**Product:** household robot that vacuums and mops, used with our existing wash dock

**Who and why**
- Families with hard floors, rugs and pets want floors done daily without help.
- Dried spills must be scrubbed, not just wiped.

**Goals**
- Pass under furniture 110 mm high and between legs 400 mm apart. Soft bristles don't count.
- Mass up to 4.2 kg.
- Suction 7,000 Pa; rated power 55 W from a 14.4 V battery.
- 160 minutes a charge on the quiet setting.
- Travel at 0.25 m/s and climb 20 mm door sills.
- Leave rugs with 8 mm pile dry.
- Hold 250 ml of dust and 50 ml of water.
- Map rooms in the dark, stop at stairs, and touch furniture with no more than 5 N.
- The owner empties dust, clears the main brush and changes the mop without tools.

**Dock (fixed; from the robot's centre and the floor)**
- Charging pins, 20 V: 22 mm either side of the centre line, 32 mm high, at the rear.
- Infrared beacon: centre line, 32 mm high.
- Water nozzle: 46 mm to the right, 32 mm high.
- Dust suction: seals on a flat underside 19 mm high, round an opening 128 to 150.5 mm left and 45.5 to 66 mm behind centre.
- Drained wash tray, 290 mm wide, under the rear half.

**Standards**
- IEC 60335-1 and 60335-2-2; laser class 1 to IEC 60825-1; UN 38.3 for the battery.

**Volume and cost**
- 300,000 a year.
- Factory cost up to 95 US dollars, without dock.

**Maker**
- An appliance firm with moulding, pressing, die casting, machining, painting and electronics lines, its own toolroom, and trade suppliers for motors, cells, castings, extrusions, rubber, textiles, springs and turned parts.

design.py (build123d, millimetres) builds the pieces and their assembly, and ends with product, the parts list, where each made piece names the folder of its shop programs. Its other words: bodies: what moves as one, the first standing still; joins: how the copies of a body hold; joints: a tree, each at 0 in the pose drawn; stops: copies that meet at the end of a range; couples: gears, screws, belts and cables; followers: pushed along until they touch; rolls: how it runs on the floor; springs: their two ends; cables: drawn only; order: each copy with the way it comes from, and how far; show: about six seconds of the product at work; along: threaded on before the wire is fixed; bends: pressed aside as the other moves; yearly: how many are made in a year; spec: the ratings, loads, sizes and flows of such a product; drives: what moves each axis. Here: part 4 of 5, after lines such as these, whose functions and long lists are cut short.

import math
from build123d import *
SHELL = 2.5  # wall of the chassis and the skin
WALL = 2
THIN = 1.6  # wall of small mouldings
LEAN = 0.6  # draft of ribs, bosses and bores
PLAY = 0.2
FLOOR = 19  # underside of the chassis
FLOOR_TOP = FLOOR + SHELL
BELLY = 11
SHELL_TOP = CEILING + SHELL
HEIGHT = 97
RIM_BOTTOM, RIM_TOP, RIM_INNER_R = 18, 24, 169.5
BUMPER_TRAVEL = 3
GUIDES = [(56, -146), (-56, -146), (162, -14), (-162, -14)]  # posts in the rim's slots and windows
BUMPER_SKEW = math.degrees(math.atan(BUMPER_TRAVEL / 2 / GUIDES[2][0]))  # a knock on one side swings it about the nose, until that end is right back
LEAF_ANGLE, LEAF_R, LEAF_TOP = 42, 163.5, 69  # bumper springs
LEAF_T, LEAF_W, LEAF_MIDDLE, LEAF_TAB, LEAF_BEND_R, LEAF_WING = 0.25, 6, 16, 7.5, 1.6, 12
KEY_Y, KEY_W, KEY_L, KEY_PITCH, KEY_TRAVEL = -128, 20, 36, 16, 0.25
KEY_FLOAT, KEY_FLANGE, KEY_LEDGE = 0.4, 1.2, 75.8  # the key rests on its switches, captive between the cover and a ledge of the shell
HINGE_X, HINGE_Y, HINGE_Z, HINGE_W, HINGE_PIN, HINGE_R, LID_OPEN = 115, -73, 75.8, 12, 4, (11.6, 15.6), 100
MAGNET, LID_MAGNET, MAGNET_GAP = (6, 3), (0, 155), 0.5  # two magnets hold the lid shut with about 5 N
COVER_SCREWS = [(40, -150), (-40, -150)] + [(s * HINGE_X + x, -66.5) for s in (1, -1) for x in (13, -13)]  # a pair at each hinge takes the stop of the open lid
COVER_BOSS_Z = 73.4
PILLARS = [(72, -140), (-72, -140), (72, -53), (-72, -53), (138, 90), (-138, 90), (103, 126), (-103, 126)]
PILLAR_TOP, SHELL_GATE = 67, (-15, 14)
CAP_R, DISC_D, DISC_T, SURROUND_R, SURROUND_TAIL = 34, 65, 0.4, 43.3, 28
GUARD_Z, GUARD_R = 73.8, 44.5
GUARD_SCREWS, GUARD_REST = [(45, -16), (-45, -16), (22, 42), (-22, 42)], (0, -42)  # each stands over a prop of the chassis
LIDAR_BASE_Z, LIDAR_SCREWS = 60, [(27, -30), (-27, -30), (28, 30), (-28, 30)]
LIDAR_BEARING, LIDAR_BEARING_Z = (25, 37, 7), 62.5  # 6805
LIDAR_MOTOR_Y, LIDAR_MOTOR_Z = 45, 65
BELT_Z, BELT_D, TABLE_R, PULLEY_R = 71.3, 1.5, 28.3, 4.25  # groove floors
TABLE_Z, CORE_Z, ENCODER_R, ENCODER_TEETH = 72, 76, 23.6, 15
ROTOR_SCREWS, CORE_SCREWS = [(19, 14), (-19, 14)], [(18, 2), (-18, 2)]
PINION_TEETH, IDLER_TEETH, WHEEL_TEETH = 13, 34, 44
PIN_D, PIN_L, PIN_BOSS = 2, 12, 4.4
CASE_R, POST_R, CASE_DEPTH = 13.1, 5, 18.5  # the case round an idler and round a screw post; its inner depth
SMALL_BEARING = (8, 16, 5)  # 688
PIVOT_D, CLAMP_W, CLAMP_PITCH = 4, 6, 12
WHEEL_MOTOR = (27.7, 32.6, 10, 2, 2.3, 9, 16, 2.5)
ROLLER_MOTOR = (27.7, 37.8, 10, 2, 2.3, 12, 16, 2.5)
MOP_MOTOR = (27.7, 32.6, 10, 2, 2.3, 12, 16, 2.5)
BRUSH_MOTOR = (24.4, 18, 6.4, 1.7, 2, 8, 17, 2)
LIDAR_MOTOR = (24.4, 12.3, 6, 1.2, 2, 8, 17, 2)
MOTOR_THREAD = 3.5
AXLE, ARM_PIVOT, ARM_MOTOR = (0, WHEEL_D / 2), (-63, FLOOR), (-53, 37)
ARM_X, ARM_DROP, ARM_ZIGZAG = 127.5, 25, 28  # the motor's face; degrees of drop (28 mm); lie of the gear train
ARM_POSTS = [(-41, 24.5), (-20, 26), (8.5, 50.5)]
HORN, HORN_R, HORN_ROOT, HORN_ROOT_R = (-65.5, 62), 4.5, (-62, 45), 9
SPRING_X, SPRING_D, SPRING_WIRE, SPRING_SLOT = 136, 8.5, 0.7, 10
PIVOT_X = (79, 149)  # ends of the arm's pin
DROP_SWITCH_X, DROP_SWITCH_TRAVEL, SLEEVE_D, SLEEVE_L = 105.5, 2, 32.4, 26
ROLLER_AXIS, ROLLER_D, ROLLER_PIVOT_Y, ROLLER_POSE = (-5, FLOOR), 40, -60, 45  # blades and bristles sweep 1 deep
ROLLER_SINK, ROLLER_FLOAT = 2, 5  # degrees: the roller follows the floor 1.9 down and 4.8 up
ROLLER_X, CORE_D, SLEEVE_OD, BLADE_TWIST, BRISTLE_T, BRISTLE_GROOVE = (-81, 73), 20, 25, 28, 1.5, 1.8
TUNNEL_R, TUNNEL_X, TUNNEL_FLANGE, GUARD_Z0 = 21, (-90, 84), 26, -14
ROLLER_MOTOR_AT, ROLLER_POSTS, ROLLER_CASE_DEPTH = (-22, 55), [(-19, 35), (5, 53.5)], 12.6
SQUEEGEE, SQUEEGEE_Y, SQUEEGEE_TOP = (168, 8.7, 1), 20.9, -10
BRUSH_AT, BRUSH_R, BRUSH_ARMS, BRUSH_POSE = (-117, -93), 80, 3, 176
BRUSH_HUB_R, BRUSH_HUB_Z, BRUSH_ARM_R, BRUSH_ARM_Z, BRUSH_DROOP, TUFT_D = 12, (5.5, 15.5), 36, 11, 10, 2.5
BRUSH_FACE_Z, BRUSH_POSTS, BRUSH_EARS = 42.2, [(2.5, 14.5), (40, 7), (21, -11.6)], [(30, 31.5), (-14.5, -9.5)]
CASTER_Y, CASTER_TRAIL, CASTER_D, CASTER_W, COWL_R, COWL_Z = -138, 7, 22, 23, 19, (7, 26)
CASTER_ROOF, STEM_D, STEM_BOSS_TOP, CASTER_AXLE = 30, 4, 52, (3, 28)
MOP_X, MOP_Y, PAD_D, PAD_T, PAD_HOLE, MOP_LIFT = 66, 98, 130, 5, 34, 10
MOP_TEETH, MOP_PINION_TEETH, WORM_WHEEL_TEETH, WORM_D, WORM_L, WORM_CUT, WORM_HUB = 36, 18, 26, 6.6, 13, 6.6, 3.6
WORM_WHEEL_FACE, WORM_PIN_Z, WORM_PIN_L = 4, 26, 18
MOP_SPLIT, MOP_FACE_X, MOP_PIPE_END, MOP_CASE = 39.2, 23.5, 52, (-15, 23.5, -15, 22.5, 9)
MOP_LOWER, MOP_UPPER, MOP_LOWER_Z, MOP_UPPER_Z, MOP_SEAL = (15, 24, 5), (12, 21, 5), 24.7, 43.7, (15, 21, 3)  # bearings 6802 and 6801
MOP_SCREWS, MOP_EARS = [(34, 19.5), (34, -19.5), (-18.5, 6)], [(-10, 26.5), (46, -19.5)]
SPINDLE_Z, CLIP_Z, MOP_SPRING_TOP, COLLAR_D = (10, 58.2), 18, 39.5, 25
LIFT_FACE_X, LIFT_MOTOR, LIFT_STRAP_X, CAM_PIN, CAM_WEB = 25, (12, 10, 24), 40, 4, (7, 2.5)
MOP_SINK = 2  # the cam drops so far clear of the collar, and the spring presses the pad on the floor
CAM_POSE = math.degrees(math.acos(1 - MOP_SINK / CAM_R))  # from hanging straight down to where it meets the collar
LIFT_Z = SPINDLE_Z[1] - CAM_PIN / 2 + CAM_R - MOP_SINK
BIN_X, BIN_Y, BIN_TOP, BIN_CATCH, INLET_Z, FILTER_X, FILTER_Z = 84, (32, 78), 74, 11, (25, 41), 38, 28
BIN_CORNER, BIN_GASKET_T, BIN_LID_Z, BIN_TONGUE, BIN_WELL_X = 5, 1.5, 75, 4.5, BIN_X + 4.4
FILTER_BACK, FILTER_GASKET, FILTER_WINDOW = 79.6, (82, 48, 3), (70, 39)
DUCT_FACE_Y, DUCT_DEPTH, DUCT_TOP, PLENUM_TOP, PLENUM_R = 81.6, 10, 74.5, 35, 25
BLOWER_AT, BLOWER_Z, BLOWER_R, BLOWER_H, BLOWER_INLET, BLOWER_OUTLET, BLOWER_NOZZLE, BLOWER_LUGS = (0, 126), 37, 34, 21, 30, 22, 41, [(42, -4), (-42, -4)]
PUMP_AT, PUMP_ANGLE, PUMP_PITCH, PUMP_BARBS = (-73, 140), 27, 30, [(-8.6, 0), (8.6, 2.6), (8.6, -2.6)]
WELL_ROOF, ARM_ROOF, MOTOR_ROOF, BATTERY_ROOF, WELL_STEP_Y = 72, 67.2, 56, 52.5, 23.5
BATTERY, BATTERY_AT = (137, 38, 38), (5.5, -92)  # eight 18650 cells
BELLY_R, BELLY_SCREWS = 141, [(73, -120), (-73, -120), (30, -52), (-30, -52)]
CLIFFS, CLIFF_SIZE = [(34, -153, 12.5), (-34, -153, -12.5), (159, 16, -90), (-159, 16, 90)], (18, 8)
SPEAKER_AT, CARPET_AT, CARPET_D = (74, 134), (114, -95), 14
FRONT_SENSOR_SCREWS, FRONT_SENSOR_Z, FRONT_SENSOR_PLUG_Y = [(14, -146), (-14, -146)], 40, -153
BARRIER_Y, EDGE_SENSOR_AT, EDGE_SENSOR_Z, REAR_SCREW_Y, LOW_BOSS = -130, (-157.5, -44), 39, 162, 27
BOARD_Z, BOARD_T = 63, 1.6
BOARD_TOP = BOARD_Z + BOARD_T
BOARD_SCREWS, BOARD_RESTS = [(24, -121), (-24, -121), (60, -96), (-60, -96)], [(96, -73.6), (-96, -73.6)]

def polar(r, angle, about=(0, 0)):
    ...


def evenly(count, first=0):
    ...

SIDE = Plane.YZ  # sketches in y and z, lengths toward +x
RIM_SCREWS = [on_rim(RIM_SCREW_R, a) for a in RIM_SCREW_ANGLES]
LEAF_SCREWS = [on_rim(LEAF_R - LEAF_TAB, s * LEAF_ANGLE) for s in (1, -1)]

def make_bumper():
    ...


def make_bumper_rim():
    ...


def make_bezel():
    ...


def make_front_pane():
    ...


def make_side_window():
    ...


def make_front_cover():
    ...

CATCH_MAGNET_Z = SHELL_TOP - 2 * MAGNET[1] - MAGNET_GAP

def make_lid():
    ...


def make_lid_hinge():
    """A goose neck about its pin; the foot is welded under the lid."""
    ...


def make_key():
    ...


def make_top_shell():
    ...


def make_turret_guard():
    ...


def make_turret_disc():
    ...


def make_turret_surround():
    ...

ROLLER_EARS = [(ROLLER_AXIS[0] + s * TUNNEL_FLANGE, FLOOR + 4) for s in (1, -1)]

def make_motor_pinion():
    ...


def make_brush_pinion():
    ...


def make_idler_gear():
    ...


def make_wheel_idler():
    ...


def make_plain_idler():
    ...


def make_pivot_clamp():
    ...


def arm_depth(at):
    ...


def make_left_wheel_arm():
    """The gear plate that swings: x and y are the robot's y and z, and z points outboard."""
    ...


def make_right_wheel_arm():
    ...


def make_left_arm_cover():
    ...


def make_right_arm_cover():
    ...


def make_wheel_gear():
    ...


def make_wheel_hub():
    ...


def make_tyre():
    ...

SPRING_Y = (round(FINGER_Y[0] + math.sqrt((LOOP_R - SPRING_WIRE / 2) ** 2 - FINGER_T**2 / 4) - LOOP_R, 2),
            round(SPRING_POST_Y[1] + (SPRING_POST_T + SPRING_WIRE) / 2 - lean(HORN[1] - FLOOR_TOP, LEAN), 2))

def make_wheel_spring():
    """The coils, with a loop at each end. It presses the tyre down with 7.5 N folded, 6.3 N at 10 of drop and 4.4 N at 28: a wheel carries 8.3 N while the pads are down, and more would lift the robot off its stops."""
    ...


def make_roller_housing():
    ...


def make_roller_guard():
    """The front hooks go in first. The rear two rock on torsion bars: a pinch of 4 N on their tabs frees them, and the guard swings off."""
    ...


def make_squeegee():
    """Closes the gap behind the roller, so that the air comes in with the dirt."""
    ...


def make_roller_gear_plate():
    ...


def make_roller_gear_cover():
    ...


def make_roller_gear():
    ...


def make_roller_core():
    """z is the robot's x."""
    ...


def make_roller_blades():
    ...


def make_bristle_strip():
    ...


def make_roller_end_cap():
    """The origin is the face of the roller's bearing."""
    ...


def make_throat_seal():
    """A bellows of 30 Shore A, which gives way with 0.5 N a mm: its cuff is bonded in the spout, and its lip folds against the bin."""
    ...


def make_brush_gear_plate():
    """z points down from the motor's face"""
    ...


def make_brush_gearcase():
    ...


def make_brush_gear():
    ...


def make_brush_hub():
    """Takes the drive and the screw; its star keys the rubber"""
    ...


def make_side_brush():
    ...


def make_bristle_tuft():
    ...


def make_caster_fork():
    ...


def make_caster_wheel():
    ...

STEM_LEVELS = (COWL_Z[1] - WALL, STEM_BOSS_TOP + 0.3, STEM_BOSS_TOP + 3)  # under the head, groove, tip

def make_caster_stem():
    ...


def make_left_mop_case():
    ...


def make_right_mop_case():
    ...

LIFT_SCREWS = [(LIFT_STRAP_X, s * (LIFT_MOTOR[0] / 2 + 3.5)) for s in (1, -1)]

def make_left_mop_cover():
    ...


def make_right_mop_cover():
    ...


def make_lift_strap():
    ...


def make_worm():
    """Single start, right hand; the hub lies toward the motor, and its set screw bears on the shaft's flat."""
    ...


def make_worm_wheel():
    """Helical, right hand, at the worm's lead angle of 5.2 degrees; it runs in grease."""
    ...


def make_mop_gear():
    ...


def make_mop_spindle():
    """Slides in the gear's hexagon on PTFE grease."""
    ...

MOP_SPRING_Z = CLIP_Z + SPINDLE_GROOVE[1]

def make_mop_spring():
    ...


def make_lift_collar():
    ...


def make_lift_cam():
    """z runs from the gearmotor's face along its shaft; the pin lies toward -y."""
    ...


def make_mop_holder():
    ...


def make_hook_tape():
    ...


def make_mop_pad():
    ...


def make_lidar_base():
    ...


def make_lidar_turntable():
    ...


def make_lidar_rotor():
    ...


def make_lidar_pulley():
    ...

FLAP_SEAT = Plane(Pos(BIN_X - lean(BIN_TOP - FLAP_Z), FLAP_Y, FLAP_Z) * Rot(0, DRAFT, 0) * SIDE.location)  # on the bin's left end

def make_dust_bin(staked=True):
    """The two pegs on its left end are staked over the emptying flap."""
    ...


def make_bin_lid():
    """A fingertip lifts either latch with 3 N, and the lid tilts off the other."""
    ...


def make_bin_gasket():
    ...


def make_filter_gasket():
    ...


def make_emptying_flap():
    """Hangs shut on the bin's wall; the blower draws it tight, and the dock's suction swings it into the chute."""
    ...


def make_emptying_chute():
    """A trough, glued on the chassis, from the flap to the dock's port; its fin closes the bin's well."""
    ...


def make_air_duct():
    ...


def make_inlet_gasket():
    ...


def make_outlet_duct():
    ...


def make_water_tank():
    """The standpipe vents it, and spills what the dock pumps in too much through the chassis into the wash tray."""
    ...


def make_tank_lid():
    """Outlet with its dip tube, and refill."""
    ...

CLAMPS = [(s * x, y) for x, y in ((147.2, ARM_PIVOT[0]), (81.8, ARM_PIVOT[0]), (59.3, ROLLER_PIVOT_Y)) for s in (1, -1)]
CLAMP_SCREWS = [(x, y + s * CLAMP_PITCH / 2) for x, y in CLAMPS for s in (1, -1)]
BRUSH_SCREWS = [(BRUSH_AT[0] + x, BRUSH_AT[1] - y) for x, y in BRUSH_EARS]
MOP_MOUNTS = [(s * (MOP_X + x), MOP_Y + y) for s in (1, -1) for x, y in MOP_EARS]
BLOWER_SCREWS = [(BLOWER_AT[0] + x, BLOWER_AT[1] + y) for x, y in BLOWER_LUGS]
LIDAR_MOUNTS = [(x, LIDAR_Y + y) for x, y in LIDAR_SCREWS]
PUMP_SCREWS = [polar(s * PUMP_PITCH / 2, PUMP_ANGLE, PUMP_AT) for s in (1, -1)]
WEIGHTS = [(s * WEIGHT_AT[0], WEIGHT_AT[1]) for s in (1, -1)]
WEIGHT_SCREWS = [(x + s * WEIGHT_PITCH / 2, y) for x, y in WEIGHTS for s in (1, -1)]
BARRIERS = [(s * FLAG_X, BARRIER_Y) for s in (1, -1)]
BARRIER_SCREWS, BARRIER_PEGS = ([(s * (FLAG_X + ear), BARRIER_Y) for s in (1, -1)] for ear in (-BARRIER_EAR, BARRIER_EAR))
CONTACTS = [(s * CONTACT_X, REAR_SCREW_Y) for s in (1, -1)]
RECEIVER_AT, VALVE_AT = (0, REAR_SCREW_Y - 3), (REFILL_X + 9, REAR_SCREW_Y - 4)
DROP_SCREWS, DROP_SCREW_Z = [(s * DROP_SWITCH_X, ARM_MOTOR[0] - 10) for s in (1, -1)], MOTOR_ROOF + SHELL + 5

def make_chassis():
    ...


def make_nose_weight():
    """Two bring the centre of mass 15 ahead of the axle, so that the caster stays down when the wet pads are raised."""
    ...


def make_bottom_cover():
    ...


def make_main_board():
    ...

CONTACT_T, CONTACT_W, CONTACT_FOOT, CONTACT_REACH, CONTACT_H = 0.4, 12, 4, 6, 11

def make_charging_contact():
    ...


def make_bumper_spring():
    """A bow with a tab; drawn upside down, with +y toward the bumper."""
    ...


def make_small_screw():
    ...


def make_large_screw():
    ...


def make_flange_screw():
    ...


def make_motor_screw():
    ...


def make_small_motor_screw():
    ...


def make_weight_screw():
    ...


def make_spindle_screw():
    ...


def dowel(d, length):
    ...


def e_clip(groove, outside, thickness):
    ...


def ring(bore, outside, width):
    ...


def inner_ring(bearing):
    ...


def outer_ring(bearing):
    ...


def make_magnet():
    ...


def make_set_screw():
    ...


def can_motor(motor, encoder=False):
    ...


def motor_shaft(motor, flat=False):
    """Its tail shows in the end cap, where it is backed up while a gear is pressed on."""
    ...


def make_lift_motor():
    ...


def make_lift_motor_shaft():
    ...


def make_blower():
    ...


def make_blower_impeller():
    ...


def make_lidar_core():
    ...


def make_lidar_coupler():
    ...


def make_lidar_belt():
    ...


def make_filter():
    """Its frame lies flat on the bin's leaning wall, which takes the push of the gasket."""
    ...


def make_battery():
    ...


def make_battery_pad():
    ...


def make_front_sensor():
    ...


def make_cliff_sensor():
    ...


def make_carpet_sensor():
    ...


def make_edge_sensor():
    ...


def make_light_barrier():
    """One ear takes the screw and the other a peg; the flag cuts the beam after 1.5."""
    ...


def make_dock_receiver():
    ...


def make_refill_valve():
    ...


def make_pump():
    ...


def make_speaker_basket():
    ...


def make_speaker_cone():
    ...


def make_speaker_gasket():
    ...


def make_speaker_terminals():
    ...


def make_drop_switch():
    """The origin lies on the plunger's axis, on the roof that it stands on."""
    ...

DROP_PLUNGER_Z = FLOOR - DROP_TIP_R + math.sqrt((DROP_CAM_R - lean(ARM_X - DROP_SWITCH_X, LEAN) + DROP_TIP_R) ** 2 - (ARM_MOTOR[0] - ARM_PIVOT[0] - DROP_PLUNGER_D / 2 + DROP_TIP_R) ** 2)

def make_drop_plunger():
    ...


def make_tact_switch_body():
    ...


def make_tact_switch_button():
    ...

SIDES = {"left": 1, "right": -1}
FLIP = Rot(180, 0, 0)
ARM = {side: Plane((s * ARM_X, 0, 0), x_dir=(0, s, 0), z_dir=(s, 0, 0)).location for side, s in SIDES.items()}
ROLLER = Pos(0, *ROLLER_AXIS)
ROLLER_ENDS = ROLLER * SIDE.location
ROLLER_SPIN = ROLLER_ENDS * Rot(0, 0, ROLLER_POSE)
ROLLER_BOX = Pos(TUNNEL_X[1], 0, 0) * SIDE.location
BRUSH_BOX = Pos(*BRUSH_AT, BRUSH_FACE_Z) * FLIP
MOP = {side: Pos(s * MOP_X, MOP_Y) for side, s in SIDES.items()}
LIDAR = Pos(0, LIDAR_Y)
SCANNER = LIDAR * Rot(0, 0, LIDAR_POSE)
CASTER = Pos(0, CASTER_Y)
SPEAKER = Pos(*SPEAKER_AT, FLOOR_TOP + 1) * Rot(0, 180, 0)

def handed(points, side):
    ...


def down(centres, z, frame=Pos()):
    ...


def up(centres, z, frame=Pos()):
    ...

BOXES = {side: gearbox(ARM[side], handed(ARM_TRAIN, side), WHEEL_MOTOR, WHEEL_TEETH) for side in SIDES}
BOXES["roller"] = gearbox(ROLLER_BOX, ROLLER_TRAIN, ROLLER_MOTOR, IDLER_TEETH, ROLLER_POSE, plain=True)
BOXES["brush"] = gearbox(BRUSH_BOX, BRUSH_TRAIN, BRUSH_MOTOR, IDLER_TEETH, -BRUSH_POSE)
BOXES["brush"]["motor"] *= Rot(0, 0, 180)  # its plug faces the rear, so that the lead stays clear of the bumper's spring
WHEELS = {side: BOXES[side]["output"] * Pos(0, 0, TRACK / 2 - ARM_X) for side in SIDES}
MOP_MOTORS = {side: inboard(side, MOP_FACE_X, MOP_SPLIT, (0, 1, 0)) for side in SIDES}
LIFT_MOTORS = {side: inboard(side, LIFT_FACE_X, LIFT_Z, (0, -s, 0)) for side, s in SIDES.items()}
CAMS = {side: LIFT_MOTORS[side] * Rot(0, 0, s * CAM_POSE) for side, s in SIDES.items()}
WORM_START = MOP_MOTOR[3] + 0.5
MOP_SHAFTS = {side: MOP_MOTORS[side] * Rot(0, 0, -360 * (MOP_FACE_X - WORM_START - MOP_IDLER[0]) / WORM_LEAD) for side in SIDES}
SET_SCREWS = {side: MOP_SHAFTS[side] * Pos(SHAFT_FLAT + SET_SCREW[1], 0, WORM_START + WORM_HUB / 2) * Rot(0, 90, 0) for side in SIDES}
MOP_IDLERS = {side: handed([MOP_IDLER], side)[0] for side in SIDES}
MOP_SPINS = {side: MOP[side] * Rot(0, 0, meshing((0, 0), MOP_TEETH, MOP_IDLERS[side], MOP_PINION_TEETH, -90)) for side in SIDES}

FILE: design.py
SMALL_SCREWS = {
    "rim": up(RIM_SCREWS, RIM_TOP - WALL),
    "front cover": up(COVER_SCREWS, COVER_BOSS_Z - THIN),
    "leaves": up(LEAF_SCREWS, LEAF_TOP - LEAF_T),
    "guard": down(GUARD_SCREWS, GUARD_Z + WALL, LIDAR),
    "lidar": down(LIDAR_MOUNTS, LIDAR_BASE_Z + WALL),
    "core": down(CORE_SCREWS, CORE_Z + 1.2, SCANNER),
    "rotor": up(ROTOR_SCREWS, TABLE_Z, SCANNER),
    **{f"{side} arm": [ARM[side] * Pos(s * y, z, arm_depth((y, z)) + WALL) for y, z in ARM_POSTS] for side, s in SIDES.items()},
    "clamps": up(CLAMP_SCREWS, FLOOR - WALL),
    "roller cover": down(ROLLER_POSTS, ROLLER_CASE_DEPTH + WALL, ROLLER_BOX),
    "roller box": down(ROLLER_EARS, WALL, ROLLER_BOX),
    "brush case": down(BRUSH_POSTS, CASE_DEPTH + WALL, BRUSH_BOX),
    "brush box": down(BRUSH_SCREWS, BRUSH_FACE_Z),
    "brush": up([BRUSH_AT], BRUSH_HUB_Z[0] + 2.3),
    **{f"{side} mop": down(handed(MOP_SCREWS, side), MOP_SPLIT + WALL, MOP[side]) for side in SIDES},
    **{f"{side} strap": down(handed(LIFT_SCREWS, side), LIFT_Z + LIFT_MOTOR[1] / 2 + WALL, MOP[side]) for side in SIDES},
    "mops": down(MOP_MOUNTS, MOP_SPLIT),
    "blower": down(BLOWER_SCREWS, BLOWER_Z + BLOWER_H + WALL),
    "board": down(BOARD_SCREWS, BOARD_TOP),
    "contacts": down(CONTACTS, LOW_BOSS + CONTACT_T),
    "fittings": down(PUMP_SCREWS + BARRIER_SCREWS + [RECEIVER_AT, VALVE_AT], LOW_BOSS + WALL) + down(DROP_SCREWS, DROP_SCREW_Z + WALL)
    + down([EDGE_SENSOR_AT], EDGE_SENSOR_Z + WALL) + down(FRONT_SENSOR_SCREWS, FRONT_SENSOR_Z + WALL),
}
LARGE_SCREWS = {"shell": up(PILLARS, PILLAR_TOP - WALL), "belly": up(BELLY_SCREWS, FLOOR - WALL), **{side: up([(0, 0)], -1, WHEELS[side]) for side in SIDES}}
MOTOR_SCREWS = {name: BOXES[name]["screws"] for name in ("left", "right", "roller")}
SMALL_MOTOR_SCREWS = {"brush": BOXES["brush"]["screws"], "lidar": down([(s * LIDAR_MOTOR[6] / 2, LIDAR_MOTOR_Y) for s in (1, -1)], LIDAR_MOTOR_Z + WALL, LIDAR)}
IDLERS = {name: places["idlers"][:{"roller": 1, "brush": 3}.get(name, 2)] for name, places in BOXES.items()}  # the shared ones
PINS = {name: places["pins"] for name, places in BOXES.items()}
SMALL_BEARINGS = [BOXES[name]["bearing"] for name in ("left", "right", "roller")] + [ROLLER_ENDS * Pos(0, 0, ROLLER_X[0])]
KEY_SWITCHES = down([(0, KEY_Y + s * KEY_PITCH / 2) for s in (1, -1)], BOARD_TOP)
BATTERY_Z = BELLY + SHELL


def every(groups, part):
    return [place * part for places in groups.values() for place in places]


def each(places, part):
    return [place * part for place in (places.values() if isinstance(places, dict) else places)]


if __name__ == "__main__":
    assembly = Compound(children=[
        Pos() * make_chassis(),  # Chassis-1
        Pos() * make_top_shell(),  # Top shell-1
        Pos() * make_front_cover(),  # Front cover-1
        Pos() * make_lid(),  # Lid-1
        *each([Pos(s * HINGE_X, HINGE_Y, HINGE_Z) * SIDE.location for s in (1, -1)], make_lid_hinge()),  # Lid hinge
        *each([Pos(*LID_MAGNET, z) for z in (SHELL_TOP - MAGNET[1], CATCH_MAGNET_Z)], make_magnet()),  # Lid magnet
        Pos() * make_bottom_cover(),  # Bottom cover-1
        Pos(0, KEY_Y) * make_key(),  # Key-1
        Pos() * make_bumper(),  # Bumper-1
        Pos() * make_bumper_rim(),  # Bumper rim-1
        Pos() * make_bezel(),  # Bezel-1
        Pos() * make_front_pane(),  # Front window-1
        Pos() * make_side_window(),  # Side window-1

        *each([Pos(*at, LEAF_TOP) * Rot(0, 0, s * LEAF_ANGLE) * FLIP for at, s in zip(LEAF_SCREWS, (1, -1))], make_bumper_spring()),  # Bumper spring
        LIDAR * make_turret_guard(),  # Turret guard-1
        LIDAR * Pos(0, 0, HEIGHT - DISC_T) * make_turret_disc(),  # Turret disc-1
        LIDAR * make_turret_surround(),  # Turret surround-1
        LIDAR * make_lidar_base(),  # Lidar base-1
        SCANNER * make_lidar_turntable(),  # Lidar turntable-1
        SCANNER * make_lidar_rotor(),  # Lidar rotor-1
        SCANNER * make_lidar_core(),  # Lidar core-1
        LIDAR * Pos(0, 0, LIDAR_BASE_Z + WALL) * make_lidar_coupler(),  # Lidar coupler-1
        LIDAR * Pos(0, 0, LIDAR_BEARING_Z) * inner_ring(LIDAR_BEARING),  # 6805 inner ring-1
        LIDAR * Pos(0, 0, LIDAR_BEARING_Z) * outer_ring(LIDAR_BEARING),  # 6805 outer ring-1
        LIDAR * Pos(0, LIDAR_MOTOR_Y, LIDAR_MOTOR_Z) * can_motor(LIDAR_MOTOR),  # Lidar motor-1
        LIDAR * Pos(0, LIDAR_MOTOR_Y, LIDAR_MOTOR_Z) * motor_shaft(LIDAR_MOTOR),  # Lidar motor shaft-1
        LIDAR * Pos(0, LIDAR_MOTOR_Y, BELT_Z) * make_lidar_pulley(),  # Lidar pulley-1
        LIDAR * Pos(0, 0, BELT_Z) * make_lidar_belt(),  # Lidar belt-1
        ARM["left"] * make_left_wheel_arm(),  # Left wheel arm-1
        ARM["right"] * make_right_wheel_arm(),  # Right wheel arm-1
        ARM["left"] * make_left_arm_cover(),  # Left arm cover-1
        ARM["right"] * make_right_arm_cover(),  # Right arm cover-1
        *each([BOXES[side]["motor"] for side in SIDES], can_motor(WHEEL_MOTOR, encoder=True)),  # Wheel motor
        *each([BOXES[side]["motor"] for side in SIDES], motor_shaft(WHEEL_MOTOR)),  # Wheel motor shaft
        *each([BOXES[name]["pinion"] for name in MOTOR_SCREWS], make_motor_pinion()),  # Motor pinion
        *every(IDLERS, make_idler_gear()),  # Idler gear
        *each([BOXES[side]["idlers"][2] for side in SIDES], make_wheel_idler()),  # Wheel idler gear
        *every(PINS, dowel(PIN_D, PIN_L)),  # Idler pin
        *each([BOXES[side]["output"] for side in SIDES], make_wheel_gear()),  # Wheel gear
        *each(SMALL_BEARINGS, inner_ring(SMALL_BEARING)),  # 688 inner ring
        *each(SMALL_BEARINGS, outer_ring(SMALL_BEARING)),  # 688 outer ring
        *each(WHEELS, make_wheel_hub()),  # Wheel hub
        *each(WHEELS, make_tyre()),  # Tyre
        *each([ARM[side] * Pos(s * ARM_PIVOT[0], FLOOR, PIVOT_X[0] - ARM_X) for side, s in SIDES.items()], dowel(PIVOT_D, PIVOT_X[1] - PIVOT_X[0])),  # Arm pin
        *each([Pos(s * SPRING_X, SPRING_Y[0], HORN[1]) * Rot(-90, 0, 0) for s in (1, -1)], make_wheel_spring()),  # Wheel spring
        *each(down(CLAMPS, FLOOR), make_pivot_clamp()),  # Pivot clamp
        ROLLER * make_roller_housing(),  # Roller housing-1
        ROLLER * make_roller_guard(),  # Roller guard-1
        ROLLER * Pos(sum(TUNNEL_X) / 2, SQUEEGEE_Y, SQUEEGEE_TOP + 1) * Rot(-90 - LEAN, 0, 0) * Pos(0, 1 + SQUEEGEE[1] / 2) * make_squeegee(),  # Squeegee-1
        ROLLER_BOX * make_roller_gear_plate(),  # Roller gear plate-1
        ROLLER_BOX * make_roller_gear_cover(),  # Roller gear cover-1
        BOXES["roller"]["motor"] * can_motor(ROLLER_MOTOR),  # Roller motor-1
        BOXES["roller"]["motor"] * motor_shaft(ROLLER_MOTOR),  # Roller motor shaft-1
        BOXES["roller"]["idlers"][1] * make_plain_idler(),  # Plain idler gear-1
        BOXES["roller"]["output"] * make_roller_gear(),  # Roller gear-1
        ROLLER_SPIN * make_roller_core(),  # Roller core-1
        ROLLER_SPIN * make_roller_blades(),  # Roller blades-1
        *each([ROLLER_SPIN * Rot(0, 0, a) for a in (90, 270)], make_bristle_strip()),  # Bristle strip
        SMALL_BEARINGS[3] * make_roller_end_cap(),  # Roller end cap-1
        Pos() * make_throat_seal(),  # Throat seal-1
        BRUSH_BOX * make_brush_gear_plate(),  # Brush gear plate-1
        BRUSH_BOX * make_brush_gearcase(),  # Brush gearcase-1
        BOXES["brush"]["motor"] * can_motor(BRUSH_MOTOR),  # Brush motor-1
        BOXES["brush"]["motor"] * motor_shaft(BRUSH_MOTOR),  # Brush motor shaft-1
        BOXES["brush"]["pinion"] * make_brush_pinion(),  # Brush pinion-1
        BOXES["brush"]["output"] * make_brush_gear(),  # Brush gear-1
        Pos(*BRUSH_AT) * Rot(0, 0, BRUSH_POSE) * make_brush_hub(),  # Brush hub-1
        Pos(*BRUSH_AT) * Rot(0, 0, BRUSH_POSE) * make_side_brush(),  # Side brush-1
        *each([Pos(*BRUSH_AT) * Rot(0, 0, a) for a in evenly(BRUSH_ARMS, BRUSH_POSE)], make_bristle_tuft()),  # Bristle tuft
        CASTER * make_caster_fork(),  # Caster fork-1
        CASTER * Pos(0, CASTER_TRAIL, CASTER_D / 2) * SIDE.location * make_caster_wheel(),  # Caster wheel-1
        CASTER * Pos(-CASTER_AXLE[1] / 2, CASTER_TRAIL, CASTER_D / 2) * SIDE.location * dowel(*CASTER_AXLE),  # Caster axle-1
        CASTER * make_caster_stem(),  # Caster stem-1
        CASTER * Pos(0, 0, STEM_LEVELS[1]) * e_clip(3.2, 7, 0.6),  # Stem clip-1
        MOP["left"] * make_left_mop_case(),  # Left mop case-1
        MOP["right"] * make_right_mop_case(),  # Right mop case-1
        MOP["left"] * make_left_mop_cover(),  # Left mop cover-1
        MOP["right"] * make_right_mop_cover(),  # Right mop cover-1
        *each(MOP_MOTORS, can_motor(MOP_MOTOR)),  # Mop motor
        *each(MOP_SHAFTS, motor_shaft(MOP_MOTOR, flat=True)),  # Mop motor shaft
        *each([place * Pos(0, 0, WORM_START) for place in MOP_SHAFTS.values()], make_worm()),  # Worm
        *each(SET_SCREWS, make_set_screw()),  # Set screw
        *each([MOP[side] * Pos(*MOP_IDLERS[side]) * Rot(0, 0, -90) for side in SIDES], make_worm_wheel()),  # Worm wheel
        *each([MOP[side] * Pos(*MOP_IDLERS[side], WORM_PIN_Z) for side in SIDES], dowel(PIN_D, WORM_PIN_L)),  # Worm wheel pin
        *each(MOP_SPINS, make_mop_gear()),  # Mop gear
        *each([place * Pos(0, 0, MOP_LOWER_Z) for place in MOP.values()], inner_ring(MOP_LOWER)),  # 6802 inner ring
        *each([place * Pos(0, 0, MOP_LOWER_Z) for place in MOP.values()], outer_ring(MOP_LOWER)),  # 6802 outer ring
        *each([place * Pos(0, 0, MOP_UPPER_Z) for place in MOP.values()], inner_ring(MOP_UPPER)),  # 6801 inner ring
        *each([place * Pos(0, 0, MOP_UPPER_Z) for place in MOP.values()], outer_ring(MOP_UPPER)),  # 6801 outer ring
        *each([place * Pos(0, 0, MOP_LOWER_Z - MOP_SEAL[2] - PLAY) for place in MOP.values()], ring(MOP_SEAL[0] - 0.2, *MOP_SEAL[1:])),  # Lip seal
        *each(MOP_SPINS, make_mop_spindle()),  # Mop spindle
        *each([place * Pos(0, 0, CLIP_Z + 0.05) for place in MOP_SPINS.values()], e_clip(4, 9, 0.7)),  # Spindle clip
        *each([place * Pos(0, 0, MOP_SPRING_Z) for place in MOP_SPINS.values()], make_mop_spring()),  # Mop spring
        *each([place * Pos(0, 0, SPINDLE_Z[1]) for place in MOP_SPINS.values()], make_lift_collar()),  # Lift collar
        *each([place * Pos(0, 0, SPINDLE_Z[1] + WALL) for place in MOP_SPINS.values()], make_spindle_screw()),  # Spindle screw
        *each(LIFT_MOTORS, make_lift_motor()),  # Lift gearmotor
        *each(CAMS, make_lift_motor_shaft()),  # Lift gearmotor shaft
        *each(CAMS, make_lift_cam()),  # Lift cam
        *each([MOP[side] * Pos(s * LIFT_STRAP_X, 0, LIFT_Z + LIFT_MOTOR[1] / 2) for side, s in SIDES.items()], make_lift_strap()),  # Lift motor strap
        *each(MOP_SPINS, make_mop_holder()),  # Mop holder
        *each([place * Pos(0, 0, PAD_T + WALL) for place in MOP_SPINS.values()], make_magnet()),  # Holder magnet
        *each([place * Pos(0, 0, PAD_T) for place in MOP_SPINS.values()], make_hook_tape()),  # Hook tape
        *each(MOP_SPINS, make_mop_pad()),  # Mop pad
        Pos() * make_dust_bin(),  # Dust bin-1
        Pos() * make_bin_lid(),  # Bin lid-1
        FLAP_SEAT.location * make_emptying_flap(),  # Emptying flap-1
        Pos() * make_emptying_chute(),  # Emptying chute-1
        Pos() * make_filter(),  # Filter-1
        Pos(0, 0, BIN_LID_Z - BIN_GASKET_T) * make_bin_gasket(),  # Bin gasket-1
        Pos(0, FILTER_BACK, FILTER_Z - 2) * Rot(-90 - LEAN, 0, 0) * Pos(0, -FILTER_GASKET[1] / 2) * make_filter_gasket(),  # Filter gasket-1
        Pos() * make_air_duct(),  # Air duct-1
        Pos(*BLOWER_AT, PLENUM_TOP) * make_inlet_gasket(),  # Inlet gasket-1
        Pos(*BLOWER_AT, BLOWER_Z) * make_blower(),  # Blower-1
        Pos(*BLOWER_AT, BLOWER_Z) * make_blower_impeller(),  # Blower impeller-1
        Pos() * make_outlet_duct(),  # Outlet duct-1
        Pos() * make_water_tank(),  # Water tank-1
        Pos() * make_tank_lid(),  # Tank lid-1
        Pos(*PUMP_AT, LOW_BOSS) * Rot(0, 0, PUMP_ANGLE) * make_pump(),  # Water pump-1
        Pos(*VALVE_AT, LOW_BOSS) * make_refill_valve(),  # Refill valve-1
        Pos(*BATTERY_AT, BATTERY_Z) * make_battery(),  # Battery-1
        *each(down([(BATTERY_AT[0] + x, BATTERY_AT[1]) for x in (-48, 48)], BATTERY_Z + BATTERY[2]), make_battery_pad()),  # Battery pad
        *each(down(WEIGHTS, FLOOR_TOP), make_nose_weight()),  # Nose weight
        *each(up(WEIGHT_SCREWS, FLOOR), make_weight_screw()),  # Weight screw
        Pos(0, 0, BOARD_Z) * make_main_board(),  # Main board-1
        *each(KEY_SWITCHES, make_tact_switch_body()),  # Key switch
        *each(KEY_SWITCHES, make_tact_switch_button()),  # Key switch button
        *each(down(CONTACTS, LOW_BOSS), make_charging_contact()),  # Charging contact
        Pos() * make_front_sensor(),  # Obstacle sensor-1
        *each([Pos(x, y, FLOOR_TOP) * Rot(0, 0, a) for x, y, a in CLIFFS], make_cliff_sensor()),  # Cliff sensor
        Pos(*CARPET_AT, FLOOR_TOP) * make_carpet_sensor(),  # Carpet sensor-1
        Pos(*EDGE_SENSOR_AT, EDGE_SENSOR_Z) * make_edge_sensor(),  # Edge sensor-1
        *each(down(BARRIERS, LOW_BOSS), make_light_barrier()),  # Bumper light barrier
        Pos(*RECEIVER_AT, LOW_BOSS) * make_dock_receiver(),  # Dock receiver-1
        *each(down([(s * DROP_SWITCH_X, ARM_MOTOR[0]) for s in (1, -1)], MOTOR_ROOF + SHELL), make_drop_switch()),  # Drop switch
        *each(down([(s * DROP_SWITCH_X, ARM_MOTOR[0]) for s in (1, -1)], DROP_PLUNGER_Z), make_drop_plunger()),  # Drop switch plunger
        SPEAKER * make_speaker_basket(),  # Speaker basket-1
        SPEAKER * make_speaker_cone(),  # Speaker cone-1
        SPEAKER * make_speaker_gasket(),  # Speaker gasket-1
        SPEAKER * make_speaker_terminals(),  # Speaker terminals-1
        *every(SMALL_SCREWS, make_small_screw()),  # Small screw
        *every(LARGE_SCREWS, make_large_screw()),  # Large screw
        *every(MOTOR_SCREWS, make_motor_screw()),  # Motor screw
        *every(SMALL_MOTOR_SCREWS, make_small_motor_screw()),  # Small motor screw
        *each(down(GUIDES, RIM_TOP + PLAY), make_flange_screw()),  # Flange screw
    ])


# ---------------------------------------------------------------- product
def named(piece, groups, *keys):
    """The names of the copies in some groups."""
    owners = [key for key, places in groups.items() for _ in places]
    return [f"{piece}-{k}" for k, key in enumerate(owners, 1) if key in keys]


def small(*keys):
    return named("Small screw", SMALL_SCREWS, *keys)


def copies(piece, *numbers):
    return [f"{piece}-{k}" for k in numbers]


def numbered(number, *pieces):
    return [f"{piece}-{number}" for piece in pieces]


def made(name, material, finish, **more):
    return {name: {"folder": name.lower().replace(" ", "_"), "material": material, "finish": finish, **more}}


def unit(what, material, finish, grams, **more):
    return {"bought": what, "material": material, "finish": finish, "grams": grams, **more}


def motor_unit(name, what, grams, motor):
    holes = [{"male": False, "d": motor[7], "pitch": 0.45 if motor[7] > 2 else 0.4, "from": [s * motor[6] / 2, 0, 0], "to": [s * motor[6] / 2, 0, -MOTOR_THREAD]} for s in (1, -1)]
    return {name: unit(what, "steel", "zinc steel", grams, threads=holes), f"{name} shaft": unit(what, "steel", "steel", round(0.0062 * motor[4] ** 2 * (motor[5] + 3), 2))}


def bearing_unit(number):
    return {f"{number} {part} ring": {"bought": f"BEARING {number}"} for part in ("inner", "outer")}


def point(place, *local):
    return [round(v, 3) for v in (place * Pos(*local)).position]


def axis_of(place):
    return [round(b - a, 6) for a, b in zip(point(place), point(place, 0, 0, 1))]


def hinge(name, on, place, **more):
    """A body of the same name that turns about a place's z."""
    return {"name": name, "type": "hinge", "on": on, "moves": name, "at": point(place), "axis": axis_of(place), **more}


def slide(name, on, at, axis, travel, **more):
    return {"name": name, "type": "slide", "on": on, "moves": name, "at": list(at), "axis": list(axis), "range": [0, travel], **more}


def put(names, way=None, travel=120):
    return {"put": [names] if isinstance(names, str) else names, **({"from": list(way), "travel": travel} if way else {})}


def overmoulded(name):
    return {"put": [name], "in_place": "poured"}  # injected round its insert


def group(name, *steps):
    return {"group": name, "steps": list(steps)}


ABOVE, BELOW, AHEAD, BEHIND = (0, 0, 1), (0, 0, -1), (0, -1, 0), (0, 1, 0)
WHITE, GREY, DARK, BLACK, NATURAL = "white plastic", "#9a9c9e plastic", "#2e3033 plastic", "#0c0c0d plastic", "#ece8dc plastic"
POM = "acetal (POM)"
MOULDINGS = [
    ("ABS", WHITE, ["Chassis", "Top shell", "Front cover", "Lid", "Bottom cover", "Bumper", "Bumper rim", "Air duct", "Emptying chute", "Mop holder", "Water tank", "Tank lid"]),
    ("PC-ABS", WHITE, ["Turret guard", "Lid hinge"]),
    ("PC", BLACK, ["Bezel", "Front window", "Side window"]),
    ("PC", GREY, ["Key"]),
    ("PC", "#f4622d plastic", ["Lidar rotor"]),
    ("PC", DARK, ["Lidar base", "Lidar turntable"]),
    ("ABS", GREY, ["Turret surround", "Roller housing", "Roller guard", "Roller core"]),
    ("ABS", "clear", ["Bin lid"]),
    ("ABS", DARK, ["Wheel hub", "Brush hub", "Lift motor strap"]),
    ("PC-ABS", DARK, ["Left wheel arm", "Right wheel arm", "Left arm cover", "Right arm cover", "Roller gear plate", "Roller gear cover", "Brush gear plate", "Brush gearcase",
                      "Left mop case", "Right mop case", "Left mop cover", "Right mop cover"]),
    (POM, NATURAL, ["Motor pinion", "Brush pinion", "Idler gear", "Wheel idler gear", "Plain idler gear", "Wheel gear", "Roller gear", "Brush gear", "Worm wheel", "Mop gear", "Lift collar",
                    "Lidar pulley", "Pivot clamp", "Roller end cap"]),
    ("PA6", NATURAL, ["Lift cam"]),
    ("PA6", "#1c1c1e plastic", ["Caster fork", "Caster wheel"]),
    ("TPE", "black rubber", ["Tyre", "Throat seal"]),
    ("TPE", "#55575a plastic", ["Side brush"]),
    ("rubber EPDM", "black rubber", ["Outlet duct"]),
]
LIFT_GEARMOTOR = "N20 gear motor 12 V, 298:1, 50 rpm, with encoder"
BLOWER = "brushless blower motor 14.4 V 40 W, 35000 rpm, 7000 Pa, with scroll, driver and speed sensor"
LOUDSPEAKER = "small loudspeaker 28 x 5, 8 ohm, 0.5 W"
DROP_SWITCH, KEY_SWITCH = "plunger microswitch 13 x 6, 30 V 0.1 A", "tactile switch 6 x 6 x 5, surface mount, 1.6 N"
pieces = {
    **{name: entry for material, finish, names in MOULDINGS for piece in names for name, entry in made(piece, material, finish).items()},
    **made("Dust bin", "ABS", "clear", set=True),
    **made("Roller blades", "TPU", "#e8582c plastic", flexible=True),  # the fins bend on the floor
    **made("Turret disc", "aluminium 5052-H32", "aluminium"),
    **made("Bumper spring", "stainless spring steel 301", "stainless steel", flexible=True),
    **made("Charging contact", "brass C260", "gold"),
    **made("Wheel spring", "spring steel", "zinc steel"),
    **made("Mop spring", "stainless steel 304", "stainless steel"),
    **made("Worm", "brass C360", "brass"),
    **made("Mop spindle", "stainless steel 430", "stainless steel"),
    **made("Caster stem", "cold-heading steel C10C", "zinc steel"),
    **made("Nose weight", "mild steel S235", "zinc steel"),
    **made("Mop pad", "fabric", "#9b9aa0 fabric"),
    **made("Inlet gasket", "foam", "black foam"),
    **made("Bin gasket", "foam", "black foam"),
    **made("Filter gasket", "foam", "black foam"),
    **made("Hook tape", "fabric", "white fabric"),
    **made("Squeegee", "rubber EPDM", "black rubber"),
    **made("Emptying flap", "silicone", "grey rubber"),
    **made("Main board", "FR4", "green"),
    **motor_unit("Wheel motor", "brushed DC motor 365, 12 V, 6000 rpm, 8 W, with knurled shaft, Hall encoder and suppression capacitors", 66, WHEEL_MOTOR),
    **motor_unit("Roller motor", "brushed DC motor 385, 12 V, 9500 rpm, 12 W, with knurled shaft and suppression capacitors", 75, ROLLER_MOTOR),
    **motor_unit("Mop motor", "brushed DC motor 365, 12 V, 10500 rpm, 8 W, with flatted shaft, speed sensor and suppression capacitors", 60, MOP_MOTOR),
    **motor_unit("Brush motor", "brushed DC motor 320, 12 V, 10000 rpm, 2 W, with knurled shaft and suppression capacitors", 29, BRUSH_MOTOR),
    **motor_unit("Lidar motor", "brushed DC motor 300, 6 V, 5000 rpm, 0.5 W, with knurled shaft and suppression capacitors", 21, LIDAR_MOTOR),
    "Lift gearmotor": unit(LIFT_GEARMOTOR, "steel", "zinc steel", 10),
    "Lift gearmotor shaft": unit(LIFT_GEARMOTOR, "steel", "steel", 0.6),
    "Blower": unit(BLOWER, "PC", NATURAL, 150),
    "Blower impeller": unit(BLOWER, "PC", DARK, 15),
    "Water pump": unit("twin-channel peristaltic pump 5 V 1 W, 2 x 4 tube", POM, DARK, 30),
    "Refill valve": unit("check valve with lug, 2 x 4 tube", POM, GREY, 2),
    "Battery": unit("lithium-ion pack 14.4 V 5.2 Ah, 4S2P 18650, with protection board and thermistor", "ABS", "#e8582c plastic", 410),
    "Battery pad": unit("self-adhesive foam pad 20 x 20 x 1.5", "foam", "white foam", 0.1),
    "Filter": unit("pleated E11 filter in a frame, 82 x 48 x 13", "ABS", WHITE, 16),
    "Lidar core": unit("laser triangulation core with angle encoder and power coil, 5 V 1 W", "PC", BLACK, 22),
    "Lidar coupler": unit("inductive power coil with infrared data receiver, 5 V", "ferrite", "copper", 4),
    "Lidar belt": unit("round drive belt 1.5 mm, endless, 200 long", "polyurethane", "black rubber", 0.4, flexible=True),
    "Obstacle sensor": unit("USB camera module with two line lasers, 5 V 1 W", "PC", BLACK, 20),
    "Cliff sensor": unit("infrared cliff sensor 3.3 V", "PC", BLACK, 2.5),
    "Carpet sensor": unit("ultrasonic carpet sensor 300 kHz, 3.3 V", "PC", BLACK, 3),
    "Edge sensor": unit("infrared edge distance sensor 3.3 V", "PC", BLACK, 4),
    "Bumper light barrier": unit("slotted optical switch 3.3 V", "PC", BLACK, 1),
    "Dock receiver": unit("infrared receiver module 38 kHz, 3.3 V", "PC", BLACK, 1),
    "Drop switch": unit(DROP_SWITCH, "PBT", BLACK, 0.7),
    "Drop switch plunger": unit(DROP_SWITCH, POM, WHITE, 0.05),
    "Key switch": unit(KEY_SWITCH, "PA6", BLACK, 0.25),
    "Key switch button": unit(KEY_SWITCH, POM, GREY, 0.03),
    "Speaker basket": unit(LOUDSPEAKER, "zinc steel", "zinc steel", 5.2),
    "Speaker cone": unit(LOUDSPEAKER, "paper or polyester film", "black", 0.16, flexible=True),
    "Speaker gasket": unit(LOUDSPEAKER, "grey board", "grey", 0.08),
    "Speaker terminals": unit(LOUDSPEAKER, "epoxy board with solder pads", "green", 0.03),
    "Bristle strip": unit("nylon bristle strip 1.5 x 8", "PA6", DARK, 2, flexible=True),
    "Bristle tuft": unit("nylon bristle bundle 2.5 x 60", "PA6", "#55575a plastic", 0.4, flexible=True),
    "Lip seal": unit("shaft seal 15 x 21 x 3", "rubber NBR", "black rubber", 0.8),
    **bearing_unit(688), **bearing_unit(6801), **bearing_unit(6802), **bearing_unit(6805),
    "Idler pin": {"bought": "ISO2338 2x12"},
    "Worm wheel pin": {"bought": "ISO2338 2x18"},
    "Arm pin": {"bought": "ISO2338 4x70"},
    "Caster axle": {"bought": "ISO2338 3x28"},
    "Stem clip": {"bought": "DIN6799 3.2"},
    "Spindle clip": {"bought": "DIN6799 4"},
    "Holder magnet": {"bought": "MAGNET 6x3"},
    "Lid magnet": {"bought": "MAGNET 6x3"},
    "Set screw": {"bought": "ISO4026 M2x3"},  # with thread lock
    "Small screw": {"bought": "TAPPING 2.2x6.5"},
    "Large screw": {"bought": "TAPPING 2.9x9.5"},
    "Motor screw": {"bought": "ISO7045 M2.5x5"},  # this and the next three have a nylon locking patch
    "Small motor screw": {"bought": "ISO7045 M2x4"},
    "Spindle screw": {"bought": "ISO7045 M3x6"},
    "Weight screw": {"bought": "ISO7045 M3x8"},
    "Flange screw": unit("flange-head tapping screw 2.2 x 4.5", "steel", "zinc steel", 0.4, threads=[{"male": True, "d": 2.2, "pitch": -0.99, "from": [0, 0, 0], "to": [0, 0, -4.5]}]),
}

bodies = {
    "frame": ["Chassis-1"],
    "bumper": numbered(1, "Bumper", "Bumper rim", "Bezel", "Front window", "Side window") + small("rim"),
    "lid": ["Lid-1", "Lid magnet-1", *copies("Lid hinge", 1, 2)],
    "key": ["Key-1", *copies("Key switch button", 1, 2)],
    "bin": numbered(1, "Dust bin", "Bin lid", "Filter", "Emptying flap", "Bin gasket", "Filter gasket"),
    "lidar": numbered(1, "Lidar turntable", "Lidar rotor", "Lidar core", "6805 inner ring") + small("core", "rotor"),
    "lidar motor": numbered(1, "Lidar motor shaft", "Lidar pulley"),
    "blower": ["Blower impeller-1"],
    "caster": numbered(1, "Caster fork", "Caster stem", "Stem clip", "Caster axle"),
    "caster wheel": ["Caster wheel-1"],
    "roller deck": numbered(1, "Roller housing", "Roller guard", "Squeegee", "Roller gear plate", "Roller gear cover", "Roller motor", "Roller end cap") + ["688 outer ring-3", "688 inner ring-4"]
    + small("roller cover", "roller box") + named("Motor screw", MOTOR_SCREWS, "roller") + named("Idler pin", PINS, "roller"),
    "roller": numbered(1, "Roller gear", "Roller core", "Roller blades") + copies("Bristle strip", 1, 2) + ["688 inner ring-3", "688 outer ring-4"],
    "side brush": numbered(1, "Brush gear", "Brush hub", "Side brush") + copies("Bristle tuft", 1, 2, 3) + small("brush"),
}
joints = [
    slide("bumper", "frame", (0, GUIDES[0][1], RIM_TOP - 1), BEHIND, BUMPER_TRAVEL, type="turn-slide", about=list(ABOVE),
          range={"slide": [0, BUMPER_TRAVEL], "turn": [-BUMPER_SKEW, BUMPER_SKEW]}, after={"bumper.slide": BUMPER_TRAVEL / 2}),
    hinge("lid", "frame", Pos(0, HINGE_Y, HINGE_Z) * SIDE.location, range=[0, LID_OPEN], holds_by="hand"),  # shut by the magnets, open by its weight past upright
    slide("key", "frame", (0, KEY_Y, SHELL_TOP), BELOW, KEY_TRAVEL, range=[-KEY_FLOAT, KEY_TRAVEL], holds_by=["Key switch button-1", "Key switch-1"]),  # it rocks to work either switch alone, and only lies on their buttons
    slide("bin", "frame", (0, sum(BIN_Y) / 2, BIN_TOP), ABOVE, 80, comes_out=True, holds_by="hand", after={"lid": LID_OPEN}),
    hinge("lidar", "frame", LIDAR * Pos(0, 0, LIDAR_BEARING_Z + 3)),
    hinge("lidar motor", "frame", LIDAR * Pos(0, LIDAR_MOTOR_Y, LIDAR_MOTOR_Z)),
    hinge("blower", "frame", Pos(*BLOWER_AT, BLOWER_Z + BLOWER_H)),
    hinge("caster", "frame", CASTER * Pos(0, 0, CASTER_ROOF + 5)),
    hinge("caster wheel", "caster", CASTER * Pos(0, CASTER_TRAIL, CASTER_D / 2) * SIDE.location),
    hinge("roller deck", "frame", Pos(0, ROLLER_PIVOT_Y, FLOOR) * SIDE.location, range=[-ROLLER_SINK, ROLLER_FLOAT], holds_by="load", lifted=True),  # its weight presses the brush on the floor
    hinge("roller", "roller deck", BOXES["roller"]["output"]),
    hinge("side brush", "frame", BOXES["brush"]["output"]),
]
stops = [
    {"joint": "bumper.slide", "at": 0, "between": ["Bumper rim-1", "Chassis-1"]},
    {"joint": "bumper.slide", "at": BUMPER_TRAVEL, "between": ["Bumper rim-1", "Chassis-1"]},
    {"joint": "lid", "at": 0, "between": ["Lid-1", "Top shell-1"]},
    {"joint": "lid", "at": LID_OPEN, "between": ["Lid hinge-1", "Front cover-1"]},
    {"joint": "key", "at": -KEY_FLOAT, "between": ["Key-1", "Front cover-1"]},
    {"joint": "key", "at": KEY_TRAVEL, "between": ["Key switch button-1", "Key switch-1"]},
    {"joint": "bin", "at": 0, "between": ["Dust bin-1", "Chassis-1"]},
    {"joint": "roller deck", "at": -ROLLER_SINK, "between": ["Roller housing-1", "Bottom cover-1"]},
    {"joint": "roller deck", "at": ROLLER_FLOAT, "between": ["Roller housing-1", "Chassis-1"]},
]
couples = [{"follows": "lidar motor", "drive": "lidar", "between": ["Lidar pulley-1", "Lidar turntable-1"], "belt": "Lidar belt-1"}]
drives = [
    {"joint": "lidar", "by": ["Lidar motor-1", "Lidar motor shaft-1"], "rated": 0.003, "peak": 0.015, "speed": 1800},
    {"joint": "blower", "by": ["Blower-1", "Blower impeller-1"], "rated": 0.008, "peak": 0.02, "speed": 210000},
    {"joint": "roller", "by": ["Roller motor-1", "Roller motor shaft-1"], "rated": 0.05, "peak": 0.2, "speed": 7200},
    {"joint": "side brush", "by": ["Brush motor-1", "Brush motor shaft-1"], "rated": 0.03, "peak": 0.12, "speed": 1080},
]
joins = [
    *([f"Lid hinge-{k}", "Lid-1", "weld"] for k in (1, 2)),
    ["Bezel-1", "Bumper-1", "glue"], ["Front window-1", "Bezel-1", "glue"], ["Side window-1", "Bumper-1", "glue"],
    ["Turret disc-1", "Turret guard-1", "glue"], ["Turret surround-1", "Top shell-1", "glue"], ["Lidar coupler-1", "Lidar base-1", "glue"],
    ["Lid magnet-1", "Lid-1", "glue"], ["Lid magnet-2", "Top shell-1", "glue"],
    ["6805 outer ring-1", "Lidar base-1", "glue"], ["6805 inner ring-1", "Lidar turntable-1", "glue"], ["Lidar pulley-1", "Lidar motor shaft-1", "press"],
    ["Caster stem-1", "Caster fork-1", "press"], ["Caster axle-1", "Caster fork-1", "press"],
    ["Roller guard-1", "Roller housing-1", "snap"], ["688 outer ring-3", "Roller gear plate-1", "press"], ["688 outer ring-4", "Roller core-1", "press"],
    ["688 inner ring-3", "Roller gear-1", "press"], ["688 inner ring-4", "Roller end cap-1", "press"], ["Roller blades-1", "Roller core-1", "overmould"],
    *([strip, "Roller blades-1", "glue"] for strip in copies("Bristle strip", 1, 2)), ["Squeegee-1", "Roller guard-1", "glue"],
    *(["Side brush-1", tuft, "overmould"] for tuft in copies("Bristle tuft", 1, 2, 3)), ["Side brush-1", "Brush hub-1", "overmould"],
    ["Bin lid-1", "Dust bin-1", "snap"], ["Dust bin-1", "Emptying flap-1", "stake"], ["Tank lid-1", "Water tank-1", "weld"], ["Outlet duct-1", "Blower-1", "press"],
    ["Bin gasket-1", "Bin lid-1", "glue"], ["Filter gasket-1", "Filter-1", "glue"], ["Air duct-1", "Chassis-1", "glue"], ["Emptying chute-1", "Chassis-1", "glue"],
    ["Inlet gasket-1", "Air duct-1", "glue"], ["Speaker gasket-1", "Chassis-1", "glue"], ["Throat seal-1", "Chassis-1", "glue"],
    *([sensor, "Chassis-1", "snap"] for sensor in copies("Cliff sensor", 1, 2, 3, 4)), ["Carpet sensor-1", "Chassis-1", "glue"],
    *([foam, "Battery-1", "glue"] for foam in copies("Battery pad", 1, 2)),
    *([switch, "Main board-1", "solder"] for switch in copies("Key switch", 1, 2)),
]
followers, springs = [], []
MOP_RATIO = WORM_WHEEL_TEETH * MOP_TEETH // MOP_PINION_TEETH


def gear_train(name, on, output, output_copy, output_teeth, plate, shaft, pinion_copy):
    """Adds the idlers and the rotor of a spur gearbox, from the output back to the motor; gives the gears in the order in which they go in."""
    places = BOXES[name]
    idlers = named("Idler gear", IDLERS, name) + ["Plain idler gear-1"] * (name == "roller") + [f"Wheel idler gear-{k}" for k, side in enumerate(SIDES, 1) if side == name]
    driver, mate, teeth = output, output_copy, output_teeth
    for k, (copy, place) in reversed(list(enumerate(zip([pinion_copy] + idlers, [places["pinion"]] + places["idlers"])))):
        body = f"{output} idler {k}" if k else f"{output} motor"
        bodies[body] = [copy] if k else [copy, shaft]
        joints.append(hinge(body, on, place))
        couples.append({"follows": body, "drive": driver, "ratio": -teeth / (IDLER_TEETH if copy.startswith("Plain") else PINION_TEETH), "between": [copy, mate]})
        driver, mate, teeth = body, copy, IDLER_TEETH
    joins.append([pinion_copy, shaft, "press"])
    joins.extend([pin, plate, "press"] for pin in named("Idler pin", PINS, name))
    return [pinion_copy, named("Idler pin", PINS, name), *idlers, output_copy]

def wheel_module(side, n):
    s, arm, wheel = SIDES[side], f"{side} arm", f"{side} wheel"
    out, back = (s, 0, 0), (-s, 0, 0)
    plate, cover = f"{side.title()} wheel arm-1", f"{side.title()} arm cover-1"
    motor, shaft, output, hub, tyre, pin, inner, outer, plunger = numbered(n, "Wheel motor", "Wheel motor shaft", "Wheel gear", "Wheel hub", "Tyre", "Arm pin", "688 inner ring", "688 outer ring", "Drop switch plunger")
    fixing, hub_screw = named("Motor screw", MOTOR_SCREWS, side), named("Large screw", LARGE_SCREWS, side)
    bodies[arm] = [plate, cover, motor, pin, outer, *fixing, *small(arm), *named("Idler pin", PINS, side)]
    bodies[wheel] = [output, hub, tyre, inner, *hub_screw]
    bodies[f"{side} drop switch"] = [plunger]
    joints.extend([hinge(arm, "frame", Pos(s * ARM_X, *ARM_PIVOT) * Rot(0, -90, 0), range=[0, ARM_DROP], lifted=True), hinge(wheel, arm, WHEELS[side]),
                   slide(f"{side} drop switch", "frame", (s * DROP_SWITCH_X, ARM_MOTOR[0], DROP_SCREW_Z - 2), BELOW, DROP_SWITCH_TRAVEL)])
    stops.extend({"joint": arm, "at": at, "between": [plate, "Chassis-1"]} for at in (0, ARM_DROP))
    followers.append({"joint": f"{side} drop switch", "between": [plunger, plate], "toward": 1})
    springs.append({"copy": f"Wheel spring-{n}", "from": [arm, [s * SPRING_X, SPRING_Y[0], HORN[1]]], "to": ["frame", [s * SPRING_X, SPRING_Y[1], HORN[1]]]})
    drives.append({"joint": wheel, "by": [motor, shaft], "rated": 0.28, "peak": 0.72, "speed": 490})
    joins.extend([[outer, plate, "press"], [inner, output, "press"], [pin, plate, "press"], [tyre, hub, "overmould"]])
    gears = gear_train(side, arm, wheel, output, WHEEL_TEETH, plate, shaft, f"Motor pinion-{n}")
    return [group(wheel, put(hub), overmoulded(tyre)),
            group(arm, put(plate), put([inner, outer], out), put([motor, shaft], back), put(fixing, out), *(put(part, out) for part in gears), put(cover, out), put(small(arm), out),
                  put(pin, out), put(f"@{wheel}", back), put(hub_screw, back))]


def mop_module(side, n):
    s, spin, lift, cam_joint = SIDES[side], f"{side} mop", f"{side} mop lift", f"{side} lift cam"
    case, cover = f"{side.title()} mop case-1", f"{side.title()} mop cover-1"
    motor, shaft, worm, grub, wheel, pin, sleeve, seal = numbered(n, "Mop motor", "Mop motor shaft", "Worm", "Set screw", "Worm wheel", "Worm wheel pin", "Mop gear", "Lip seal")
    spindle, clip, spring, collar, screw, holder, magnet, tape, cloth = numbered(n, "Mop spindle", "Spindle clip", "Mop spring", "Lift collar", "Spindle screw", "Mop holder", "Holder magnet", "Hook tape", "Mop pad")
    gearmotor, cam_shaft, cam, strap = numbered(n, "Lift gearmotor", "Lift gearmotor shaft", "Lift cam", "Lift motor strap")
    lower, upper = (numbered(n, f"{number} inner ring", f"{number} outer ring") for number in (6802, 6801))
    bodies.update({spin: [sleeve, lower[0], upper[0], spring], lift: [spindle, clip, collar, screw, holder, magnet, tape, cloth], cam_joint: [cam, cam_shaft],
                   f"{side} worm wheel": [wheel], f"{side} mop motor": [worm, shaft, grub]})
    joints.extend([hinge(spin, "frame", MOP[side] * Pos(0, 0, MOP_SPLIT)), slide(lift, spin, point(MOP[side], 0, 0, MOP_UPPER_Z), ABOVE, MOP_LIFT, range=[-MOP_SINK, MOP_LIFT]),
                   hinge(cam_joint, "frame", MOP[side] * Pos(s * LIFT_FACE_X, 0, LIFT_Z) * Rot(0, -90, 0), range=[-CAM_POSE, 180 - CAM_POSE]),
                   hinge(f"{side} worm wheel", "frame", MOP[side] * Pos(*MOP_IDLERS[side], MOP_SPLIT)),
                   hinge(f"{side} mop motor", "frame", MOP_MOTORS[side])])
    couples.extend([{"follows": f"{side} worm wheel", "drive": f"{side} mop motor", "ratio": s / WORM_WHEEL_TEETH, "between": [wheel, worm]},
                    {"follows": spin, "drive": f"{side} worm wheel", "ratio": -MOP_PINION_TEETH / MOP_TEETH, "between": [sleeve, wheel]}])
    stops.append({"joint": cam_joint, "at": -CAM_POSE, "between": [cam, cover]})
    followers.append({"joint": lift, "between": [collar, cam], "toward": -1})
    springs.append({"copy": spring, "from": [lift, point(MOP[side], 0, 0, MOP_SPRING_Z)], "to": [spin, point(MOP[side], 0, 0, MOP_SPRING_TOP)]})
    drives.extend([{"joint": f"{side} mop motor", "by": [motor, shaft], "rated": 0.006, "peak": 0.012, "speed": 1080 * MOP_RATIO},  # at the pad: 180 rpm, 0.16 N m, and 0.3 at the driver's limit
                   {"joint": cam_joint, "by": [gearmotor, cam_shaft], "rated": 0.08, "peak": 0.11, "speed": 180}])
    joins.extend([[pin, case, "press"], [seal, case, "press"], [lower[1], case, "press"], [upper[1], cover, "press"], [lower[0], sleeve, "press"], [upper[0], sleeve, "press"],
                  [cam, cam_shaft, "press"], [magnet, holder, "glue"], [magnet, spindle, "magnet"], [tape, holder, "glue"],
                  [cloth, tape, "sew"]])  # hook and loop
    return [group(f"{side} worm", put([motor, shaft]), put(worm, (-s, 0, 0)), put(grub, axis_of(SET_SCREWS[side]))),
            group(f"{side} mop cover", put(cover), put(upper, BELOW)),
            group(f"{side} cam", put([gearmotor, cam_shaft]), put(cam, (-s, 0, 0))),
            group(f"{side} spindle", put(spindle), put(clip, [b - a for a, b in zip(point(MOP_SPINS[side]), point(MOP_SPINS[side], -1, 0, 0))]), put(spring, ABOVE)),
            group(f"{side} pad", put(holder), put(magnet, ABOVE), put(tape, BELOW), put(cloth, BELOW)),
            group(spin, put(case), put(seal, ABOVE), put(lower, ABOVE), put(pin, ABOVE), put(sleeve, ABOVE), put(wheel, ABOVE), put(f"@{side} worm", ABOVE), put(f"@{side} mop cover", ABOVE),
                  put(small(spin), ABOVE), put(f"@{side} cam", ABOVE), put(strap, ABOVE), put(small(f"{side} strap"), ABOVE), put(f"@{side} spindle", BELOW), put(collar, ABOVE), put(screw, ABOVE))]


OUT, IN = (1, 0, 0), (-1, 0, 0)
roller_gears = gear_train("roller", "roller deck", "roller", "Roller gear-1", IDLER_TEETH, "Roller gear plate-1", "Roller motor shaft-1", "Motor pinion-3")
brush_gears = gear_train("brush", "frame", "side brush", "Brush gear-1", IDLER_TEETH, "Brush gear plate-1", "Brush motor shaft-1", "Brush pinion-1")
order = [
    *(step for n, side in enumerate(SIDES, 1) for step in wheel_module(side, n) + mop_module(side, n)),
    group("roller gearbox", put("Roller gear plate-1"), put(["688 inner ring-3", "688 outer ring-3"], OUT), put(["Roller motor-1", "Roller motor shaft-1"], IN),
          put(named("Motor screw", MOTOR_SCREWS, "roller"), OUT), *(put(part, OUT) for part in roller_gears), put("Roller gear cover-1", OUT), put(small("roller cover"), OUT)),
    group("roller deck", put("Roller housing-1"), put("@roller gearbox", OUT), put(small("roller box"), OUT)),
    group("roller", put("Roller core-1"), overmoulded("Roller blades-1"), *(put(f"Bristle strip-{k}", (0, *polar(1, ROLLER_POSE + a))) for k, a in ((1, 90), (2, 270))),
          put(["688 inner ring-4", "688 outer ring-4"], IN), put("Roller end cap-1", IN)),
    group("brush gearbox", put("Brush gear plate-1"), put(["Brush motor-1", "Brush motor shaft-1"], ABOVE), put(named("Small motor screw", SMALL_MOTOR_SCREWS, "brush"), BELOW),
          *(put(part, BELOW) for part in brush_gears), put("Brush gearcase-1", BELOW), put(small("brush case"), BELOW)),
    group("side brush", put(["Brush hub-1", *copies("Bristle tuft", 1, 2, 3)]), overmoulded("Side brush-1")),
    group("caster", put("Caster fork-1"), put("Caster stem-1", BELOW), put("Caster wheel-1", BELOW), put("Caster axle-1", OUT)),
